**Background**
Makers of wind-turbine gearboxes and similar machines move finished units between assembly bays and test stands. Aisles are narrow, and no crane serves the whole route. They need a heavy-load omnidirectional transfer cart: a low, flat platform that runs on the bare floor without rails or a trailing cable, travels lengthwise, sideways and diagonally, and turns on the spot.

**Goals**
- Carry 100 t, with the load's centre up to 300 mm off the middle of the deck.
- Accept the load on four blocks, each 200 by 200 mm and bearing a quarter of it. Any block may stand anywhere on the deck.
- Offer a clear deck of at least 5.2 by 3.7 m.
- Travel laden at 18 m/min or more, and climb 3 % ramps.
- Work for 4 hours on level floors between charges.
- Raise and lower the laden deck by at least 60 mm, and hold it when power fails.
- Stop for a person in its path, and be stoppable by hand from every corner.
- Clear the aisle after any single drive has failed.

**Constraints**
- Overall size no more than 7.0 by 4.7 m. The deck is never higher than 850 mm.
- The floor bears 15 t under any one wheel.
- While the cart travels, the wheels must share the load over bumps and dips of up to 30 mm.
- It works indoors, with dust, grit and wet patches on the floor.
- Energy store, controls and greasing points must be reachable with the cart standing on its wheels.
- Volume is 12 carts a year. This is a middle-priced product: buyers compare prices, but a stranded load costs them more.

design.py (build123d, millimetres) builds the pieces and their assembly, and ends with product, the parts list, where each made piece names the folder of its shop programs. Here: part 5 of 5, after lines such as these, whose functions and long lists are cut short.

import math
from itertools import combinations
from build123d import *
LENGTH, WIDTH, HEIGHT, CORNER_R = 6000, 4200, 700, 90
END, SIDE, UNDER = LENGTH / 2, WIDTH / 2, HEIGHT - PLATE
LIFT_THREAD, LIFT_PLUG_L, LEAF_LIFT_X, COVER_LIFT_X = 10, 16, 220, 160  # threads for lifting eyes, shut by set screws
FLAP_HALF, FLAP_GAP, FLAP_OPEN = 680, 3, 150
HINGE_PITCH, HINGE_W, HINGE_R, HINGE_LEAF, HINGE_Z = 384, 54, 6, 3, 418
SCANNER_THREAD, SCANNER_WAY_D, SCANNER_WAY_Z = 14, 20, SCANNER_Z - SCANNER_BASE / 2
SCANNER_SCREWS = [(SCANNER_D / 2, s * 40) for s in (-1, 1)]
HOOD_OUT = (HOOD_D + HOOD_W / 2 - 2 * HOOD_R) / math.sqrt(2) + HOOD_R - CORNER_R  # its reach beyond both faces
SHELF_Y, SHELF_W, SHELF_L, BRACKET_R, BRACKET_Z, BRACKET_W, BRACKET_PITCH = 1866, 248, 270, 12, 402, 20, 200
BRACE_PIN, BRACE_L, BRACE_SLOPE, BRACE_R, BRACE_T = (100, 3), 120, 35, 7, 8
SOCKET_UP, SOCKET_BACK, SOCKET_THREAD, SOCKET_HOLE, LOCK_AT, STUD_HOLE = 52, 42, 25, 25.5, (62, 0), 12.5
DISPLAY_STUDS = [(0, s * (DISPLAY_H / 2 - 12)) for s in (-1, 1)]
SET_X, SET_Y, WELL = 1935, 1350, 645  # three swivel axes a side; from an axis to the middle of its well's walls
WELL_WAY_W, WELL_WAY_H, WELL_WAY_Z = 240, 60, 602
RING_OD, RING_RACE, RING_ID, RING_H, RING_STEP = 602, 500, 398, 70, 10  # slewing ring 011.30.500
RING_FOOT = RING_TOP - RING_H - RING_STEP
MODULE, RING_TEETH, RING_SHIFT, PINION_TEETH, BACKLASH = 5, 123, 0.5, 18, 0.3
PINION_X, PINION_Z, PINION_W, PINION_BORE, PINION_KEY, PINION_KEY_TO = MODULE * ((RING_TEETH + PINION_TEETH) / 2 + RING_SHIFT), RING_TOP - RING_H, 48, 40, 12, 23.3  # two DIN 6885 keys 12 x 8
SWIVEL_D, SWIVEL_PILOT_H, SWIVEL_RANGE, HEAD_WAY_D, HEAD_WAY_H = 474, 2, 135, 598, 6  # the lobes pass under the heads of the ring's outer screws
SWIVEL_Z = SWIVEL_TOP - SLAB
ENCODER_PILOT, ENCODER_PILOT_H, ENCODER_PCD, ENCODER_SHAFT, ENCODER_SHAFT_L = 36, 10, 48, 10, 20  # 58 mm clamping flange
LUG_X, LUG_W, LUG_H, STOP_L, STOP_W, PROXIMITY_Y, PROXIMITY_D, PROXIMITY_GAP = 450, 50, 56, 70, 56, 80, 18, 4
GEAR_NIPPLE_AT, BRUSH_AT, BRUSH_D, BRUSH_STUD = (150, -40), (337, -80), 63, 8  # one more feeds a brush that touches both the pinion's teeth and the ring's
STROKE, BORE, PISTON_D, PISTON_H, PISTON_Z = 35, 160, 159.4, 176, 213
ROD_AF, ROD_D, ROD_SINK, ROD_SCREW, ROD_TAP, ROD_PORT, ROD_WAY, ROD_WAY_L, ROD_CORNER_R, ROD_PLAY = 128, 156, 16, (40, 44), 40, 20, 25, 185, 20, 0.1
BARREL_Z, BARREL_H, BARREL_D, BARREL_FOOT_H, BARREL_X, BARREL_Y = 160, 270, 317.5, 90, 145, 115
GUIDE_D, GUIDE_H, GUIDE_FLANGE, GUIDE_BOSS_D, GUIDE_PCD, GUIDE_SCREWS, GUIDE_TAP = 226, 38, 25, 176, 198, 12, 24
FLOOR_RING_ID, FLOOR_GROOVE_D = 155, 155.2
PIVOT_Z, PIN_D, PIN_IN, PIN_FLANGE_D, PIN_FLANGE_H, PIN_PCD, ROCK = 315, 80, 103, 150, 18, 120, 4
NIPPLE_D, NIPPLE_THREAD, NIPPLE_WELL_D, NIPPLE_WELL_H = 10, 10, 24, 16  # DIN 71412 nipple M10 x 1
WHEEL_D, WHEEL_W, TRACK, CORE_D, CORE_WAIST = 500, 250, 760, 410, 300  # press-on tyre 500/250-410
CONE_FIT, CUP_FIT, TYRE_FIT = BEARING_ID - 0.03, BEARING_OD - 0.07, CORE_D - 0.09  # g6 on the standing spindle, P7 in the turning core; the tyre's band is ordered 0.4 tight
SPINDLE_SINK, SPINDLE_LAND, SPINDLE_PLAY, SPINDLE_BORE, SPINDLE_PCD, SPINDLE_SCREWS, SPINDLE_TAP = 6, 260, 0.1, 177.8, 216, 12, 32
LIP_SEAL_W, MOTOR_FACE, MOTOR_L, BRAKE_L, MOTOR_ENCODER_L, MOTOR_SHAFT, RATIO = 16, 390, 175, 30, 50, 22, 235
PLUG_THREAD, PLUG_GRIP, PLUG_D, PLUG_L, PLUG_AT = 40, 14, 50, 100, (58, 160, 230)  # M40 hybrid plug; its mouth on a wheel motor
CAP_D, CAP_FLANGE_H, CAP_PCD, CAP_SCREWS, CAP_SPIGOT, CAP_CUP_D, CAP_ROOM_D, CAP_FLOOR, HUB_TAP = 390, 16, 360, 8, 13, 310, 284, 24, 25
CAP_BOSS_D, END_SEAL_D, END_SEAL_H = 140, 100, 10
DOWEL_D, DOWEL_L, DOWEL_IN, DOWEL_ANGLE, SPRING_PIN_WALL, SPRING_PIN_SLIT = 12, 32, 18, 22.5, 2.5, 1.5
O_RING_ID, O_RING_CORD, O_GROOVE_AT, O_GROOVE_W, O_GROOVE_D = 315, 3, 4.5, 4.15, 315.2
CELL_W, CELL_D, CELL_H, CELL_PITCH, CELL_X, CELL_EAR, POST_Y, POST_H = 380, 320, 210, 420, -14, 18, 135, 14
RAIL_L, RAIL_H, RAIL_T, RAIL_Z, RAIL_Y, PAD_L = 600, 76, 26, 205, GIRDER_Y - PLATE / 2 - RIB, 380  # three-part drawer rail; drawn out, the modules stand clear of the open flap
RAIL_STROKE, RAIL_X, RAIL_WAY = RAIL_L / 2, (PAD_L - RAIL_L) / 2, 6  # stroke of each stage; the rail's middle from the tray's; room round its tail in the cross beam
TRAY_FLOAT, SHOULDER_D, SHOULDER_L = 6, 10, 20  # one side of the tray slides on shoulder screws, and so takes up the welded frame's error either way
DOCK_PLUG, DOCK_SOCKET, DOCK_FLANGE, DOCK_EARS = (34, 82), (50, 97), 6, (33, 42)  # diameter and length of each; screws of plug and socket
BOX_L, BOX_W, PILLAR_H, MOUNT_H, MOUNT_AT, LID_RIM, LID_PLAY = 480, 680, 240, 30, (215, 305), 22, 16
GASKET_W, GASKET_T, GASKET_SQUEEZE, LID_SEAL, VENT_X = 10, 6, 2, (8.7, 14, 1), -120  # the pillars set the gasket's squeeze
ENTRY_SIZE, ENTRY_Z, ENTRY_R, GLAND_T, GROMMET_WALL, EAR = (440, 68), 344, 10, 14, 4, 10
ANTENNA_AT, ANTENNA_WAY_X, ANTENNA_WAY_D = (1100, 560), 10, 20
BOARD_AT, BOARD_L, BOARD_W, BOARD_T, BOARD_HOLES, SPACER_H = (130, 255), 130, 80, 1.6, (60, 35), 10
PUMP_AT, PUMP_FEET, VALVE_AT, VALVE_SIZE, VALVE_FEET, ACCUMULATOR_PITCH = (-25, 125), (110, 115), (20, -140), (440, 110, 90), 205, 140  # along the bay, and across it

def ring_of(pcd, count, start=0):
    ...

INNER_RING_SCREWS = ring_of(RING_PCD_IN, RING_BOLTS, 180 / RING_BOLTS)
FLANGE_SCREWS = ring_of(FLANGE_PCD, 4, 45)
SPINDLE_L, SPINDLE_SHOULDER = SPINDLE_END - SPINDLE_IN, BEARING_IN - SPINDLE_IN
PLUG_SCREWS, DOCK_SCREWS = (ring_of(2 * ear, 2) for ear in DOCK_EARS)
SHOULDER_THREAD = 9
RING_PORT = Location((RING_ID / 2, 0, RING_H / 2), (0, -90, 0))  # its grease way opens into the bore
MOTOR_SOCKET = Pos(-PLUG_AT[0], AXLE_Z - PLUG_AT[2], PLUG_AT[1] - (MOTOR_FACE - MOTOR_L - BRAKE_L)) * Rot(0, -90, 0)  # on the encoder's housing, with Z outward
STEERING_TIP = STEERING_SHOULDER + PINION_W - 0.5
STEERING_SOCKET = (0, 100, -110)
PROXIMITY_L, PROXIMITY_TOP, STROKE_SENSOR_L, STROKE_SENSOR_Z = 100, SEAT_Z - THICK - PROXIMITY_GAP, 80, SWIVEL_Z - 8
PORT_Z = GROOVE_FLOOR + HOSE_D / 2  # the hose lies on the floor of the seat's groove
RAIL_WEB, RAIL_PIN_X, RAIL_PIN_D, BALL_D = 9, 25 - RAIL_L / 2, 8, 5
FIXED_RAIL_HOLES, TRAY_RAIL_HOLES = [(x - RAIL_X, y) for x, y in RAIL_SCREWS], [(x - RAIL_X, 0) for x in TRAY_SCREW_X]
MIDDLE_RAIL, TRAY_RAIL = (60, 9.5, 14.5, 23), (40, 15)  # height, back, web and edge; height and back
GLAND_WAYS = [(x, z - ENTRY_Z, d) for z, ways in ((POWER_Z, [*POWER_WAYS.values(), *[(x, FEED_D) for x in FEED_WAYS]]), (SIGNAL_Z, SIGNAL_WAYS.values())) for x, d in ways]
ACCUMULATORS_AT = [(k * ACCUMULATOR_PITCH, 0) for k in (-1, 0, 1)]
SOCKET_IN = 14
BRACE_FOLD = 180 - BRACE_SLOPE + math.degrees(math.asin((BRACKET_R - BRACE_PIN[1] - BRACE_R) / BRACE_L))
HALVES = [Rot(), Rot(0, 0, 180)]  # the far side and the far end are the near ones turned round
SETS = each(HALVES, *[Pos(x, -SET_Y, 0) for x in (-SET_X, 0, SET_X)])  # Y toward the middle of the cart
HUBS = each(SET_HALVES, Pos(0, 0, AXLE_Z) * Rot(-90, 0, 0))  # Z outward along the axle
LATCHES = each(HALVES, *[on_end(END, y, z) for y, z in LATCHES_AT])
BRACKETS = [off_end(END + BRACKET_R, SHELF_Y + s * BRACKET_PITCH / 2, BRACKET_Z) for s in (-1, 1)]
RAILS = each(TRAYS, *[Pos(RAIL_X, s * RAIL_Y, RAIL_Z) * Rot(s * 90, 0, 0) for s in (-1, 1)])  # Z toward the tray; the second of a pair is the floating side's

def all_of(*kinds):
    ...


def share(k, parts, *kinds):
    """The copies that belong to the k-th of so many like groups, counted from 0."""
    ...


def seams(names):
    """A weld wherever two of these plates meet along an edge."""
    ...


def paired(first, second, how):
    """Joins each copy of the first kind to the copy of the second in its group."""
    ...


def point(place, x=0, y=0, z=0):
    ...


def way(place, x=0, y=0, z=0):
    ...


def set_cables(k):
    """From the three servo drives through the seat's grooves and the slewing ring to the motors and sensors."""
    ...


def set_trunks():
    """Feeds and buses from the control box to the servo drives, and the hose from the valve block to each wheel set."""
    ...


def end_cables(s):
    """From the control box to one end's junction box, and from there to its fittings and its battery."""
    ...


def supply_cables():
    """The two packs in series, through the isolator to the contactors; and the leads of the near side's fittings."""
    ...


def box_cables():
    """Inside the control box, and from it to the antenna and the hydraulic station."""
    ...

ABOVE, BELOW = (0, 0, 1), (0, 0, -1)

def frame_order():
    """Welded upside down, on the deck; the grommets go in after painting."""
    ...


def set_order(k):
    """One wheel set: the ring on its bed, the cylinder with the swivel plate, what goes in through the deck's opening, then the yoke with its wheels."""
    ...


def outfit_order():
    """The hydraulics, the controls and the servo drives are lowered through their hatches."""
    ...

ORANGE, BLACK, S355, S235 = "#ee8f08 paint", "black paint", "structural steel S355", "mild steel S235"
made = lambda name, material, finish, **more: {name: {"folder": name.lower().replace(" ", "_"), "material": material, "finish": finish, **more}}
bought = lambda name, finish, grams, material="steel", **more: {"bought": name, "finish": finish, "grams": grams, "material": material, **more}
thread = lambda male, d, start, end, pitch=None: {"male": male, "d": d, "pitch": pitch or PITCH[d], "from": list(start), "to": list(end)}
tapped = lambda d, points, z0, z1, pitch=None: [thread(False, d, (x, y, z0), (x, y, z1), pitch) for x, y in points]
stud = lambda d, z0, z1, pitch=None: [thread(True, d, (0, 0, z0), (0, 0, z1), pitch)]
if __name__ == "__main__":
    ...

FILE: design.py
    socket_thread = lambda place: [thread(True, PLUG_THREAD, point(place), point(place, z=PLUG_GRIP), 1.5)]

    FRAME = ["Deck middle", "Deck servo plate", "Deck corner", "Deck hatch plate", "Deck bay plate", "Deck pump plate", "Inner cross beam", "Outer cross beam", "Girder web", "Well web", "Tail web", "Girder flange", "Belly plate",
             "Short grid bar", "Long grid bar", "Seat", "Swivel stop", "Hatch frame", "Near side web", "Far side web", "Corner side web", "End web", "End ledge", "Side rib", "End rib", "Middle rib"]
    SKINS = ["Cable tray", "Box carrier", "Pump carrier", "Rail pad", "Right side skirt", "Left side skirt", "Right corner plate", "Left corner plate", "Side closer", "End closer", "End skirt", "Horn skirt", "Battery shelf",
             "Scanner hood", "Socket box", "Socket box end", "Servo carrier", "Dock plate"]
    YOKE = ["Yoke cheek", "Yoke side", "Rocker stop"]
    MOTOR = "servo motor 76.8 V 3 kW 9.55 N m 3000 rpm, 130 flange, with spring-applied brake 16 N m and absolute encoder"
    REDUCER = "three-stage planetary reducer 235:1, 2000 N m, splined output ISO 14 10 x 82 x 92, keyed input"
    STEERING = "steering servo gearmotor 76.8 V 2 kW 3000 rpm, planetary 100:1 size 142 with output neck, 540 N m, with brake and encoder"
    RING, BEARING, ENCODER = "slewing ring bearing 011.30.500, module 5, 123 teeth, sealed, plain holes outside and M16 inside", "taper roller bearing 32948", "multi-turn absolute encoder 58 mm 24 V, CANopen, with two switch inputs and a bus outlet"
    SCANNER, HINGE, BRACKET = "safety laser scanner 24 V 4 W, 270 degree view, with two safe outputs", "weld-on hinge with 150 degree stop", "folding bracket with torque hinge and locking brace"
    LATCH, RAIL = "quarter-turn cam latch 130 with T-handle and detent", "three-part ball-bearing drawer rail 76 x 26 x 600, full extension, locks in and out, 400 kg a pair"
    SCREWS = {"Rod screw, thread lock": "M20x70", "Inner ring screw, thread lock": "M16x70", "Spindle screw, thread lock": "M16x60", "Guide screw, thread lock": "M12x45",
              "Floor screw, thread lock": "M12x45", "Reducer screw, thread lock": "M12x40", "Pin screw, thread lock": "M12x40", "Hub screw, thread lock": "M12x35", "Pinion screw, thread lock": "M12x25",
              "Steering screw, thread lock": "M10x35", "Terminal screw": "M10x20", "Rail screw, thread lock": "M8x50", "Tray screw, thread lock": "M8x16", "Valve screw": "M8x25", "Pump screw": "M8x16", "Motor screw, thread lock": "M8x30",
              "Strap screw": "M8x16", "Lid screw": "M8x16", "Module screw": "M6x12", "Scanner screw": "M6x20", "Servo screw": "M6x16", "Horn screw": "M6x16", "Junction screw": "M6x16", "Dock screw": "M6x16",
              "Unit screw": "M5x10", "Clip screw": "M5x10", "Display screw": "M5x10", "Encoder screw, thread lock": "M4x16", "Latch screw": "M4x8", "Board screw": "M3x6"}
    pieces = {}
    for names, material, finish in ((FRAME + ["Deck cover", "Hatch leaf", "Leaf rib"], S355, ORANGE), (["Swivel cover"], "alloy steel 42CrMo4", ORANGE), ([n for n in FRAME if n.startswith("Deck")], "structural steel S690", ORANGE), (SKINS + ["Battery flap", "Folding shelf", "Display panel", "Switch panel"], S235, ORANGE),
                                    (YOKE + ["Spindle", "Swivel plate", "Swivel lug"], S355, "dark grey paint"), (["Stop pocket"], S235, "#8a1408 paint"), (["Horn grille", "Battery tray", "Plug post"], S235, BLACK),
                                    (["Control box", "Box front", "Box back", "Box lid"], "steel DC01", "light grey paint"), (["Piston rod"], "alloy steel 42CrMo4", "chrome"), (["Trunnion pin", "Steering pinion"], "alloy steel 42CrMo4", "blackened steel"),
                                    (["Cylinder barrel", "Barrel floor", "Hub cap"], "steel C45", "dark grey paint"), (["Encoder pinion"], "steel C45", "blackened steel"),
                                    (["Wheel core"], "cast steel", "dark grey paint"), (["Guide cap"], "ductile iron", "blackened steel"), (["Trunnion bush"], "phosphor bronze", "bronze"), (["Bearing shim", "Trunnion shim"], "stainless steel 304", "steel"),
                                    (["Battery link"], "copper", BLACK), (["Mounting plate"], S235, "zinc steel"), (["Rod wiper"], "felt", "grey felt"), (["Output board"], "FR4", "green plastic")):
        for name in names:
            pieces |= made(name, material, finish)
    pieces |= {name: {"bought": "ISO4762 " + size} for name, size in SCREWS.items()} | {name: {"bought": "ISO7380 M5x10"} for name in ("Grille screw", "Panel screw")}
    pieces |= {
        "Outer ring screw, thread lock": {"bought": "ISO4017 M16x100"},  # its low head clears a tyre that is drawn up and rocked
        "Pinion set screw, thread lock": {"bought": "ISO4026 M5x10"}, "Hub O-ring": {"bought": f"ORING {O_RING_ID}x{O_RING_CORD}"}, "Floor O-ring": {"bought": f"ORING {FLOOR_RING_ID}x{O_RING_CORD}"}, "Knob nut": {"bought": "ISO4032 M6"},
        **{name: {"bought": f"ISO2338 {DOWEL_D}x{DOWEL_L}"} for name in ("Hub dowel", "Guide dowel")}, "Key nut": {"bought": "ISO4035 M12x1"},
        "Reducer dowel": bought(f"slotted spring pin ISO 8752 {DOWEL_D} x {DOWEL_L}", "blackened steel", 18, "spring steel"),
        "Blanking screw": {"bought": f"ISO4026 M{LIFT_THREAD}x{LIFT_PLUG_L}"}, "Plug screw, thread lock": {"bought": "ISO7380 M5x12"},
        "Shoulder screw, thread lock": bought(f"shoulder screw {SHOULDER_D} x {SHOULDER_L}, M8 x {SHOULDER_THREAD}, class 12.9", "blackened steel", 26, threads=stud(8, 0, -SHOULDER_THREAD)),
        **{name: bought("grease nipple DIN 71412 A M10x1" + tail, "zinc steel", 7, threads=stud(NIPPLE_D, 0, -5.5, 1)) for name, tail in (("Grease nipple", ", with a socket for a 4 mm line"), ("Ring nipple", ""))},
        **{name: bought("push-in union M10x1 for a 4 mm grease line", "nickel", 9, "brass", threads=stud(NIPPLE_D, 0, -5.5, 1)) for name in ("Guide union", "Pin union")},
        "Grease brush": bought(f"round grease brush {BRUSH_D} x {PINION_W}, M10x1, with a socket for a 4 mm line", "black plastic", 90, "PA6", threads=stud(NIPPLE_D, 0, -BRUSH_STUD, 1)),
        "Ring bed": bought("steel-filled epoxy grout for slewing rings, 160 MPa", "dark grey plastic", 450, "epoxy resin"),
        **{name: bought("lock nut M18x1", "nickel", 8, "brass", threads=tapped(PROXIMITY_D, [(0, 0)], 0, 4, 1)) for name in ("Proximity nut", "Sensor nut")},
        "Fixed rail": bought(RAIL, "zinc steel", 3800, threads=tapped(8, FIXED_RAIL_HOLES, 0, RAIL_WEB)), "Middle rail": bought(RAIL, "zinc steel", 2200),
        "Tray rail": bought(RAIL, "zinc steel", 2000, threads=tapped(8, TRAY_RAIL_HOLES, RAIL_T, TRAY_RAIL[1])),
        **{name: bought("keyed hybrid plug M40, 75 A", "nickel", 420, "brass", threads=tapped(PLUG_THREAD, [(0, 0)], 0, PLUG_GRIP + 1, 1.5)) for name in ("Motor plug", "Steering plug")},
        "Bonded seal": bought("bonded seal washer M20, steel and NBR", "zinc steel", 3),
        "End seal": bought(f"end cover seal {END_SEAL_D} x {END_SEAL_H}, NBR on a steel insert", "black rubber", 70, "rubber NBR"),
        "Socket nut": bought("lock nut M25x1.5", "nickel", 12, "brass", threads=tapped(SOCKET_THREAD, [(0, 0)], 0, 5, 1.5)),
        "Terminal washer": bought("conical lock washer DIN 6796 M10", "zinc steel", 6),
        "Lug boot": bought("insulating terminal boot for a 185 mm2 lug", "black rubber", 40, "rubber EPDM"),
        "Link cover": bought("insulating cover for a battery link or fuse, posts 150 apart", "black rubber", 80, "rubber EPDM"),
        "Battery plug": bought("touch-proof single-pole drawer plug 400 A, with cable clamp and four pilot contacts that break first", "orange plastic", 260, "PA6-GF30 V0", threads=tapped(5, PLUG_SCREWS, 0, DOCK_FLANGE + 2)),
        "Battery socket": bought("touch-proof single-pole blind-mate socket 400 A, with four pilot contacts, floats 4 each way", "orange plastic", 380, "PA6-GF30 V0"),
        "Lead clip": bought("cushioned P-clip DIN 3016, 26 x 20", "zinc steel", 25),
        "Lid gasket": bought(f"self-adhesive closed-cell EPDM foam strip {GASKET_W} x {GASKET_T}", "black rubber", 25, "foam"),
        "Lid seal": bought("bonded seal washer M8, steel and NBR", "zinc steel", 1),
        "Vent plug": bought("membrane vent plug M12x1, IP67", "black plastic", 3, "PA6", threads=stud(12, 0, -7, 1)),
        "Release relay": bought("relay module 24 V, six channels of 6 A", "grey plastic", 220, "PA6 V0"),

        "Stroke sensor": bought("laser distance sensor M18 24 V, 30 to 150 mm, CANopen", "nickel", 60, "brass", threads=stud(PROXIMITY_D, 0, 12 - STROKE_SENSOR_L, 1)),
        "Pinion washer": bought("large washer 13 x 50 x 3", "zinc steel", 43),
        "Outer race": bought(RING, "blackened steel", 48000),
        "Inner race": bought(RING, "blackened steel", 37000, threads=tapped(16, INNER_RING_SCREWS, 0, 34) + [thread(False, NIPPLE_D, point(RING_PORT), point(RING_PORT, z=-NIPPLE_THREAD), 1)]),
        "Steering reducer": bought(STEERING, "#d8301c paint", 15000), "Steering motor": bought(STEERING, BLACK, 8000, threads=socket_thread(Pos(*STEERING_SOCKET))),
        "Steering shaft": bought(STEERING, "steel", 5000, threads=tapped(12, [(0, 0)], STEERING_TIP, STEERING_TIP - 28)),
        "Swivel encoder": bought(ENCODER, "aluminium", 450, "aluminium", threads=tapped(4, ring_of(ENCODER_PCD, 3, 180), 0, -10)), "Encoder shaft": bought(ENCODER, "steel", 60),
        "Proximity switch": bought("inductive proximity limit switch M18 24 V", "nickel", 70, "brass", threads=stud(PROXIMITY_D, 0, 12 - PROXIMITY_L, 1)),
        "Piston seal": bought("U-cup piston seal 160 x 145 x 9, polyurethane 93 Shore A for closed grooves, 400 bar", "blue rubber", 35, "TPU"),
        "Guide strip": bought("piston guide strip 25 x 1.5, fabric-reinforced resin, 100 MPa", "brown plastic", 25, "phenolic fabric", flexible=True),
        "Rotary union": bought("hydraulic elbow rotary union M20x1.5, 350 bar, with hose-burst valve", "zinc steel", 900, threads=stud(ROD_PORT, 0, -14, 1.5)),
        "Bearing cone": bought(BEARING, "steel", 6800), "Bearing cup": bought(BEARING, "steel", 4200),
        "Lip seal": bought("radial shaft lip seal 260 x 320 x 16, NBR", "black rubber", 520, "rubber NBR"),
        "Tyre": bought("press-on tyre 500/250-410, polyurethane 95 Shore A on a steel band", "#8a4a22 plastic", 40000, "polyurethane"),
        "Reducer housing": bought(REDUCER, "grey paint", 22000, threads=tapped(8, FLANGE_SCREWS, 0, 20)), "Reducer sun": bought(REDUCER, "steel", 800),
        "Reducer carrier": bought(REDUCER, "steel", 9200),
        "Drive motor": bought(MOTOR, BLACK, 8000), "Drive rotor": bought(MOTOR, "steel", 3800), "Drive brake": bought(MOTOR, "aluminium", 2400), "Drive encoder": bought(MOTOR, "black plastic", 900, threads=socket_thread(MOTOR_SOCKET)),
        "Battery module": bought("LiFePO4 battery module 12.8 V 590 Ah with BMS, protection and thermistor", "#3f9a3a plastic", 50000, "ABS V0", threads=tapped(10, [(0, -POST_Y), (0, POST_Y)], CELL_H + POST_H, CELL_H)),
        "Cable lug": bought("cable lug 185 mm2 M10", "tin", 150, "copper"),
        "Servo drive": bought("servo drive 48-96 V, 60 A rated, 150 A peak, CANopen, STO, brake output with a separate release input, IP65", "#30343a paint", 2400, "aluminium"),
        "Rubber mount": bought("rubber mount 40 x 30, M8 stud and M8 socket", "black rubber", 85, threads=stud(8, 0, -9) + tapped(8, [(0, 0)], MOUNT_H, MOUNT_H - 12)),
        "Antenna": bought("puck antenna 433 MHz, M12x1 stud", "black plastic", 60, "ABS", threads=stud(12, 0, -16, 1)),
        **{f"{kind} grommet": bought(f"edge grommet strip, EPDM, {length} long", "black rubber", round(length * grams), "rubber EPDM")
           for kind, length, grams in (("Eye", 100, 0.25), ("Gate", 1280, 0.15), ("Switch", 590, 0.15), ("Round", 250, 0.15))},
        "Well grommet": bought(f"split cable grommet {WELL_WAY_W} x {WELL_WAY_H} with strain relief, pierced for five leads", "black rubber", 380, "rubber EPDM"),
        "Gland plate": bought(f"snap-in cable gland plate {ENTRY_SIZE[0]} x {ENTRY_SIZE[1]} with membrane grommets, pierced for {len(GLAND_WAYS)} cables", "black rubber", 550, "rubber EPDM"),
        "Antenna grommet": bought(f"membrane grommet {ANTENNA_WAY_D}", "black rubber", 10, "rubber EPDM"),
        "Lid pillar": bought(f"hexagon spacer M8 x {PILLAR_H}, male and female", "zinc steel", 275, threads=stud(8, 0, -20) + tapped(8, [(0, 0)], PILLAR_H, PILLAR_H - 16)),
        "Fuse holder": bought("covered two-pole fuse holder with two fuses 160 A and two 16 A, 125 V DC", "white plastic", 500, "PA6 V0"),
        "Bus block": bought("two-pole distribution block 600 A, covered, with six fuses 125 A and one 100 A", "dark grey plastic", 3400, "PA6 V0"),
        "Terminal strip": bought("terminal strip 24 V, 60 ways with fuses", "grey plastic", 700, "PA6 V0"),
        "Safety relay": bought("configurable safety relay 24 V, eight two-channel inputs, four outputs of two contacts in series, 6 A", "yellow plastic", 550, "PC V0"),
        "Receiver": bought("radio remote receiver 24 V, CANopen, with two stop relays", "orange plastic", 400, "ABS V0"),
        "PLC": bought("PLC motion controller 24 V 10 W, CANopen, with tilt sensor", "#4a5a66 plastic", 600, "PC V0"),
        "Converter": bought("DC converter 76.8 V to 24 V 25 A", "aluminium", 1100, "aluminium"),
        "Minus contactor": bought("DC contactor 500 A, coil 24 V", "black plastic", 550, "PA6 V0"), "Plus contactor": bought("DC contactor 500 A with precharge, coil 24 V", "black plastic", 600, "PA6 V0"),
        "Charge contactor": bought("two-pole DC contactor 200 A, coil 24 V", "black plastic", 700, "PA6 V0"),
        "Main fuse": bought("bolt-down fuse 400 A 150 V DC on copper tails, holes 150 apart", "tin", 320, "copper"),
        "Spacer": bought("hexagon spacer M3 x 10, male and female", "brass", 2, "brass", threads=stud(3, 0, -6) + tapped(3, [(0, 0)], SPACER_H, SPACER_H - 7)),
        "Power unit": bought("hydraulic power unit 76.8 V 5 kW with start relay, 12 l/min, 200 bar, 15 l tank", "#24405e paint", 45000),
        "Valve block": bought("valve block for three groups, each with a check valve, flow regulators, raising and lowering poppet valves 24 V and a pressure sensor; drain poppet valve, relief valve 200 bar", "zinc steel", 30000, threads=tapped(22, ACCUMULATORS_AT, VALVE_SIZE[2], VALVE_SIZE[2] - 18, 1.5)),
        "Accumulator": bought("diaphragm accumulator 0.75 l, 250 bar, M22x1.5", BLACK, 3600, threads=stud(22, 0, -14, 1.5)),
        "Fixed leaf": bought(HINGE, "#6a2408 paint", 60, S235), "Moving leaf": bought(HINGE, "#6a2408 paint", 40, S235),
        "Flap latch": bought(LATCH, "#f0a840 paint", 110), "Latch handle": bought(LATCH, "#f0a840 paint", 110),
        "Flap knob": bought("pull knob 26, M6", "#8a3a10 paint", 50, threads=stud(6, 0, -11)),
        "Flap chain": bought("link chain 4 mm with weld-on eye and double claw hook", "#7a4a14 paint", 80, S235),
        "Scanner base": bought(SCANNER, "#2f78c0 paint", 450, "aluminium", threads=tapped(6, SCANNER_SCREWS, 0, SCANNER_THREAD)), "Scanner window": bought(SCANNER, "black plastic", 220, "PC"),
        "Horn": bought("warning horn 24 V 7 W", "dark grey plastic", 900, "ABS"),
        "Junction box": bought("sensor junction box, six M12 sockets", "grey plastic", 400, "PA6"),
        "Bracket post": bought(BRACKET, "#6a3408 paint", 300, S235), "Bracket arm": bought(BRACKET, ORANGE, 250, S235), "Bracket brace": bought(BRACKET, "#6a3408 paint", 110, S235),
        "Earthing strap": bought("antistatic earthing strap, steel rope with eye", "steel", 150),
        "Stop guard": bought("guard ring for a 22 mm stop button", "stainless steel", 60, "stainless steel 304"),
        "Stop button": bought("emergency stop button 22 mm, two break contacts, 24 V", "red plastic", 70, "PA6", threads=stud(22, 0, -16, 1.5)),
        "Stop nut": bought("panel nut M22x1.5", "zinc steel", 12, threads=tapped(22, [(0, 0)], 0, 6, 1.5)), "Button nut": bought("panel nut M22x1.5", "zinc steel", 12, threads=tapped(22, [(0, 0)], 0, 6, 1.5)),
        "Button collar": bought("collar for a 22 mm push button", "black plastic", 20, "PA6"),
        "Push button": bought("lit palm push button 22 mm, 24 V", "#e8900c plastic", 60, "PC", threads=stud(22, 0, -16, 1.5)),
        "Isolator": bought("battery isolator switch 500 A", "black plastic", 600, "PA6 V0", threads=tapped(22, [(0, 0)], 0, -16, 1.5)),
        "Isolator lever": bought("lever handle for an isolator switch", "#9a3410 paint", 220, "zinc", threads=stud(22, 0, -16, 1.5)),
        "Display": bought("status display and charge indicator 24 V 3 W, brass inserts M5", "#3a3020 plastic", 300, "PC", threads=tapped(5, DISPLAY_STUDS, 0, 10)),
        **{f"{pole.capitalize()} socket": bought(f"touch-proof single-pole charging socket 200 A, keyed for {pole}, with {extra}, M25x1.5", "black plastic", 120, "PA6", threads=stud(SOCKET_THREAD, 0, -SOCKET_IN, 1.5))
           for pole, extra in (("plus", "pilot contact and cap"), ("minus", "cap"))},
        "Key switch": bought("key switch M12x1, 24 V", "chrome", 45, "zinc", threads=stud(12, 0, -24, 1)),
    }

    bodies, joints, stops, couples, drives = {"frame": []}, [], [], [], []
    for k, place in enumerate(SETS):
        n, own = k + 1, lambda *kinds: share(k, len(SETS), *kinds)
        bodies[f"swivel {n}"] = own("Swivel plate", "Inner race", "Inner ring screw, thread lock", "Swivel lug", "Proximity switch", "Proximity nut", "Steering reducer", "Steering motor", "Steering screw, thread lock", "Swivel encoder", "Encoder screw, thread lock",
                                    "Piston rod", "Piston seal", "Guide strip", "Rod screw, thread lock", "Rotary union", "Bonded seal", "Stroke sensor", "Sensor nut", "Eye grommet", "Ring nipple", "Grease nipple", "Grease brush", "Steering plug")
        bodies[f"steering pinion {n}"] = own("Steering shaft", "Steering pinion", "Pinion washer", "Pinion screw, thread lock")
        bodies[f"encoder pinion {n}"] = own("Encoder shaft", "Encoder pinion", "Pinion set screw, thread lock")
        bodies[f"cylinder {n}"] = own("Cylinder barrel", "Barrel floor", "Floor O-ring", "Floor screw, thread lock", "Guide cap", "Guide screw, thread lock", "Guide dowel", "Guide union", "Rod wiper", "Trunnion bush")
        bodies[f"yoke {n}"] = own(*YOKE, "Spindle", "Spindle screw, thread lock", "Trunnion pin", "Trunnion shim", "Pin screw, thread lock", "Pin union", "Bearing cone", "Bearing shim",
                                  "Reducer housing", "Reducer screw, thread lock", "Reducer dowel", "Drive motor", "Drive brake", "Drive encoder", "Motor plug", "Motor screw, thread lock")
        joints += [{"name": f"swivel {n}", "type": "hinge", "on": "frame", "moves": f"swivel {n}", "at": point(place, z=RING_FOOT + RING_H / 2), "axis": ABOVE, "range": [-SWIVEL_RANGE, SWIVEL_RANGE]},
                   {"name": f"suspension {n}", "type": "slide", "on": f"swivel {n}", "moves": f"cylinder {n}", "at": point(place, z=PISTON_Z + PISTON_H), "axis": BELOW, "range": [-STROKE, STROKE]},
                   {"name": f"rocker {n}", "type": "hinge", "on": f"cylinder {n}", "moves": f"yoke {n}", "at": point(place, z=PIVOT_Z), "axis": way(place, 1), "range": [-ROCK, ROCK], "holds_by": "load",
                    "after": {f"suspension {n}": -STROKE}}]
        for part, x, z in (("steering pinion", PINION_X, SWIVEL_Z), ("encoder pinion", -PINION_X, SWIVEL_Z)):
            joints.append({"name": f"{part} {n}", "type": "hinge", "on": f"swivel {n}", "moves": f"{part} {n}", "at": point(place, x, 0, z), "axis": ABOVE})
            couples.append({"follows": f"{part} {n}", "drive": f"swivel {n}", "ratio": RING_TEETH / PINION_TEETH, "between": own(part.capitalize(), "Outer race")})
        stops += [{"joint": f"swivel {n}", "at": s * SWIVEL_RANGE, "between": [*own("Swivel lug"), block]} for s, block in zip((-1, 1), own("Swivel stop"))]
        stops += [{"joint": f"suspension {n}", "at": s * STROKE, "between": own("Piston rod", end)} for s, end in ((-1, "Barrel floor"), (1, "Guide cap"))]
        stops += [{"joint": f"rocker {n}", "at": s * ROCK, "between": [*own("Cylinder barrel"), block]} for s, block in zip((1, -1), own("Rocker stop"))]
        drives += [{"joint": f"swivel {n}", "by": own("Steering motor", "Steering shaft"), "rated": 3550, "peak": 7100, "speed": 26, "brake": True},  # the opposed wheels add 5800; a laden turn on the spot takes 8700
                   {"joint": f"suspension {n}", "by": own("Cylinder barrel", "Piston rod"), "rated": 400000, "peak": 400000, "speed": 1.6, "brake": True}]  # oil lifts, weight lowers, and the poppet valves are the brake
    for j, hub in enumerate(HUBS):
        n, own = j + 1, lambda *kinds: share(j, len(HUBS), *kinds)
        bodies[f"wheel {n}"] = own("Wheel core", "Tyre", "Bearing cup", "Lip seal", "Hub cap", "Hub O-ring", "Hub dowel", "Hub screw, thread lock", "End seal", "Reducer carrier")
        bodies[f"rotor {n}"] = own("Drive rotor", "Reducer sun")
        joints += [{"name": f"{part} {n}", "type": "hinge", "on": f"yoke {j // 2 + 1}", "moves": f"{part} {n}", "at": point(hub, z=z), "axis": [0, 1, 0]} for part, z in (("wheel", TRACK / 2), ("rotor", MOTOR_FACE - MOTOR_L / 2))]
        couples.append({"follows": f"rotor {n}", "drive": f"wheel {n}", "ratio": RATIO, "between": own("Reducer sun", "Reducer carrier"), "unit": True})
        drives.append({"joint": f"wheel {n}", "by": own("Drive motor", "Drive rotor"), "rated": 1900, "peak": 4200, "speed": 76.6, "brake": True})
    for k, half in enumerate(HALVES):
        n = k + 1
        bodies[f"flap {n}"] = share(k, 2, "Battery flap", "Moving leaf", "Flap latch", "Latch screw", "Flap knob", "Knob nut")
        joints.append({"name": f"flap {n}", "type": "hinge", "on": "frame", "moves": f"flap {n}", "at": point(half, -END - HINGE_R, 0, HINGE_Z), "axis": way(half, y=1), "range": [0, FLAP_OPEN],
                       "after": {f"latch {i + 1}": 90 for i in (2 * k, 2 * k + 1)}, "holds_by": [f"Latch handle-{2 * k + 1}", f"Battery shelf-{n}"]})  # when it is open, the chain's hook holds it
        for i in (2 * k, 2 * k + 1):
            bodies[f"latch {i + 1}"] = share(i, 4, "Latch handle")
            joints.append({"name": f"latch {i + 1}", "type": "hinge", "on": f"flap {n}", "moves": f"latch {i + 1}", "at": point(LATCHES[i]), "axis": way(half, -1), "holds_by": share(i, 4, "Flap latch", "Latch handle")})
        stops += [{"joint": f"flap {n}", "at": 0, "between": share(k, 2, "Battery flap", "Battery shelf")}, {"joint": f"flap {n}", "at": FLAP_OPEN, "between": share(4 * k, 8, "Moving leaf", "Fixed leaf")}]
        bodies[f"tray {n}"] = share(k, 2, "Battery tray", "Tray rail", "Tray screw, thread lock", "Battery module", "Module screw", "Battery link", "Main fuse", "Cable lug", "Terminal washer", "Terminal screw",
                                    "Link cover", "Lug boot", "Shoulder screw, thread lock", "Plug post", "Battery plug", "Plug screw, thread lock")
        drawn, first, second = {f"latch {i + 1}": 90 for i in (2 * k, 2 * k + 1)} | {f"flap {n}": FLAP_OPEN}, 2 * k + 1, 2 * k + 2
        for name, on, i, inner, outer in ((f"rail {first}", "frame", first, "Middle rail", "Fixed rail"), (f"rail {second}", "frame", second, "Middle rail", "Fixed rail"), (f"tray {n}", f"rail {first}", first, "Tray rail", "Middle rail")):
            bodies.setdefault(name, [f"{inner}-{i}"])
            joints.append({"name": name, "type": "slide", "on": on, "moves": name, "at": point(RAILS[i - 1], z=RAIL_T / 2), "axis": way(half, -1), "range": [0, RAIL_STROKE], "after": drawn})
            stops += [{"joint": name, "at": end, "between": [f"{inner}-{i}", f"{outer}-{i}"]} for end in (0, RAIL_STROKE)]
            drawn = drawn | {name: RAIL_STROKE}
    bodies["shelf"] = all_of("Folding shelf", "Bracket arm")
    joints.append({"name": "shelf", "type": "hinge", "on": "frame", "moves": "shelf", "at": [-END - BRACKET_R, SHELF_Y, BRACKET_Z], "axis": [0, 1, 0], "range": [-90, 0],
                   "after": {f"brace {n}": 180 - BRACE_SLOPE for n in (1, 2)}, "holds_by": ["Bracket post-1", "Bracket brace-1"]})
    for n, place in enumerate(BRACKETS, 1):
        bodies[f"brace {n}"] = [f"Bracket brace-{n}"]
        joints.append({"name": f"brace {n}", "type": "hinge", "on": "shelf", "moves": f"brace {n}", "at": point(place, BRACE_PIN[0], (BRACKET_W - BRACE_T) / 2, BRACE_PIN[1]), "axis": [0, 1, 0], "range": [0, round(BRACE_FOLD, 1)],
                       "holds_by": [f"Bracket arm-{n}", f"Bracket brace-{n}"]})
        stops += [{"joint": f"brace {n}", "at": angle, "between": [f"Bracket brace-{n}", other]} for angle, other in ((0, f"Bracket post-{n}"), (round(BRACE_FOLD, 1), "Folding shelf-1"))]
    stops += [{"joint": "shelf", "at": -90, "between": ["Folding shelf-1", "Bracket post-1"]}, {"joint": "shelf", "at": 0, "between": ["Folding shelf-1", "End skirt-1"]}]

    plates = all_of("Fixed leaf", "Bracket post", "Stop pocket", *reversed(SKINS), *reversed(FRAME))
    joins = [j for j in seams(plates) if not any(a in j[0] and b in j[1] for a, b in (("skirt", "cross beam"), ("End closer", "Deck")))] + seams(all_of(*YOKE))  # MAG fillet and butt welds, ER50-6; the deck's butt seams with a filler that matches S690
    joins += [["Deck cover-1", "Seat-2", "rests"], *paired("Hatch leaf", "Hatch frame", "rests"), *paired("Swivel cover", "Seat", "rests")]
    for k in (0, 1):
        (first, last), (link, fuse) = share(k, 2, "Lug boot"), share(k, 2, "Link cover")
        joins += [[hood, screw, "press"] for hood, screw in zip((first, link, link, fuse, fuse, last), share(k, 2, "Terminal screw"))]
    for first, second, how in (("Swivel lug", "Swivel plate", "weld"), ("Moving leaf", "Battery flap", "weld"), ("Bracket arm", "Folding shelf", "weld"), ("Flap chain", "End web", "weld"),
                               ("Trunnion bush", "Cylinder barrel", "press"), ("Tyre", "Wheel core", "press"), ("Bearing cup", "Wheel core", "press"), ("End seal", "Hub cap", "press"), ("Lip seal", "Wheel core", "press"),
                               ("Hub dowel", "Wheel core", "press"), ("Guide dowel", "Cylinder barrel", "press"), ("Reducer dowel", "Spindle", "press"),
                               ("Leaf rib", "Hatch leaf", "weld"), ("Plug post", "Battery tray", "weld"), ("Box front", "Control box", "weld"), ("Box back", "Control box", "weld"), ("Lid gasket", "Box lid", "glue"), ("Ring bed", "Seat", "glue"),
                               ("Piston seal", "Piston rod", "press"), ("Rod wiper", "Guide cap", "glue")):
        joins += paired(first, second, how)

    swivels = lambda *angles: {f"swivel {k + 1}": a for k, a in enumerate(2 * angles)}  # the far side's sets are the near side's turned round
    lifts = lambda mm: {f"suspension {k + 1}": mm for k in range(len(SETS))}
    rocks = lambda angle: {f"rocker {k + 1}": angle for k in range(len(SETS))}
    SPIN = round(math.degrees(math.atan2(SET_X, SET_Y)))  # the wheels stand tangent to a circle round the middle

    # Rails: 76.8 V from six modules in series with a 400 A fuse in each pack, 340 A on the grade, on 185 mm2, through the isolator and a contactor in each pole to the bus block.
    #   It fuses each wheel set at 125 A (2 x 35 mm2) and the pump at 100 A (2 x 25 mm2); the PLC holds the drives' sum under 400 A.
    #   Ahead of the contactors, fused in both poles: the converter (16 A), which gives 24 V 25 A to the terminal strip, and the charge contactor (160 A).
    #   The 76.8 V rail floats; the frame is earthed through the strap. Cables to drives, pump and sensors hold all their cores in one sheath.
    # Charging (120 A on 35 mm2): the two keyed sockets are dead until the pilot contact is made and the PLC closes the charge contactor. The pilot bars all travel.
    # Wheel motors (46 A, 105 A peak, 10 mm2) and steering motors (31 A, 62 A peak, 6 mm2), with their brakes and encoders: one servo drive each, on three single cores and a screened brake and encoder cable in one M40 plug.
    #   The three drives of a set share one 76.8 V feed; the nine of a row share one cable with CAN, 24 V for the brakes, the two STO channels and three release lines.
    #   If a drive fails, the key switch lets the PLC lift that set's brakes through the release relay, fed by the safety relay, and the other sets move the cart.
    # Swivel encoder, its two limit switches and the stroke sensor: the set's CAN. Pump motor (80 A): bus block. Horns (0.3 A each), display, buttons, key switch and receiver: PLC.
    # Valves (7 x 0.7 A) and pump relay (0.15 A): output board, switched by the PLC. The board's only 24 V comes through the safety relay's contacts.
    # Stop buttons and scanners (through the end's junction box) and the receiver's stop relays: two channels each to the safety relay. It opens both contactors and STO,
    #   lets the brakes fall in and cuts the output board, so that every poppet shuts. The two scanners guard a strip all round the cart, and neither is ever muted.
    # Battery managers: CAN, through a plug's pilot contacts and the junction box; for them the PLC opens the main contactors or the charge contactor.
    #   Drawing a tray breaks its pilot loop first, which opens the contactors, and then parts both poles of that pack.
    # Oil: pump, valve block, hose, rotary union, down the rod and under the piston. The left end's two cylinders and the two others of each side make three support groups,
    #   at 98 bar and 10 t a tyre under a central load, and at up to 128 bar and 13.1 t when its centre is 300 off the deck's middle. A group rises through its own check valve, flow regulator and raising poppet;
    cables = [c for k in range(len(SETS)) for c in set_cables(k)] + set_trunks() + end_cables(-1) + end_cables(1) + supply_cables() + box_cables()

    product = {
        "name": "Omnidirectional transfer cart, 100 t",
        "yearly": 12,
        "pieces": pieces, "bodies": bodies, "joins": joins, "joints": joints, "stops": stops, "couples": couples, "drives": drives, "cables": cables,
        "tolerances": {
            "Wheel core": {"general": "ISO 2768-mK", "datums": [[0, CAP_PCD / 2 + 15, WHEEL_W], [CUP_FIT / 2, 0, WHEEL_W - 40]],
                           "features": [{"at": [CUP_FIT / 2, 0, z], "size": "JS7", "ra": 0.8} for z in (40, WHEEL_W - 40)]},
            "Spindle": {"general": "ISO 2768-mK", "datums": [[SPINDLE_LAND / 2 - 5, 0, SPINDLE_SHOULDER], [CONE_FIT / 2, 0, SPINDLE_L - 25]],
                        "features": [{"at": [CONE_FIT / 2, 0, SPINDLE_L - 25], "size": "js6", "ra": 0.8}]},
            "Cylinder barrel": {"general": "ISO 2768-mK", "datums": [[GUIDE_D / 2, 0, BARREL_H], [BORE / 2, 0, BARREL_H - 60]], "features": [{"at": [BORE / 2, 0, BARREL_H - 60], "size": "H8", "ra": 0.4}]},
            "together": [["Wheel core", "Hub cap"], ["Cylinder barrel", "Guide cap"]]},
        "rolls": {"along": [1, 0, 0], "wheels": [[f"wheel {n}", f"Tyre-{n}"] for n in range(1, len(HUBS) + 1)]},
        "tools": [{"on": "Deck middle-1", "at": [0, 0, HEIGHT], "payload_kg": 100000}],
        "carries": [{"on": all_of("Deck middle", "Deck servo plate"), "newtons": 981000}],
        "order": frame_order() + [s for k in range(len(SETS)) for s in set_order(k)] + outfit_order(),
        "show": [{"move": {"roll": 1500}, "seconds": 2}, {"move": swivels(90, 90, 90), "seconds": 1}, {"move": swivels(-SPIN, 0, SPIN), "seconds": 1}, {"move": swivels(0, 0, 0), "seconds": 0.7},
                 {"move": lifts(-STROKE), "seconds": 0.6}, {"move": rocks(ROCK), "seconds": 0.4}, {"move": rocks(0), "seconds": 0.4}, {"move": lifts(0), "seconds": 0.6}, {"move": {"roll": 0}, "seconds": 1.5}],
        "spec": {"size": [round(LENGTH + SHELF_L + HOOD_OUT), round(WIDTH + 2 * HOOD_OUT), HEIGHT], "grams": 20_000_000,  # own mass is an estimate: a fifth of the payload
                 "volts": 76.8, "watts": 10000, "run_hours": 4,
                 "loads": [{"on": cover, "newtons": 981000 / 4, "way": BELOW} for cover in ("Hatch leaf-1", "Swivel cover-1")],  # one of the load's four blocks
                 "flows": [{"of": "oil", "bar": 200, "in": point(place, z=PORT_Z), "out": point(place, z=PISTON_Z - STROKE / 2), "bore": 6} for place in SETS]},
    }
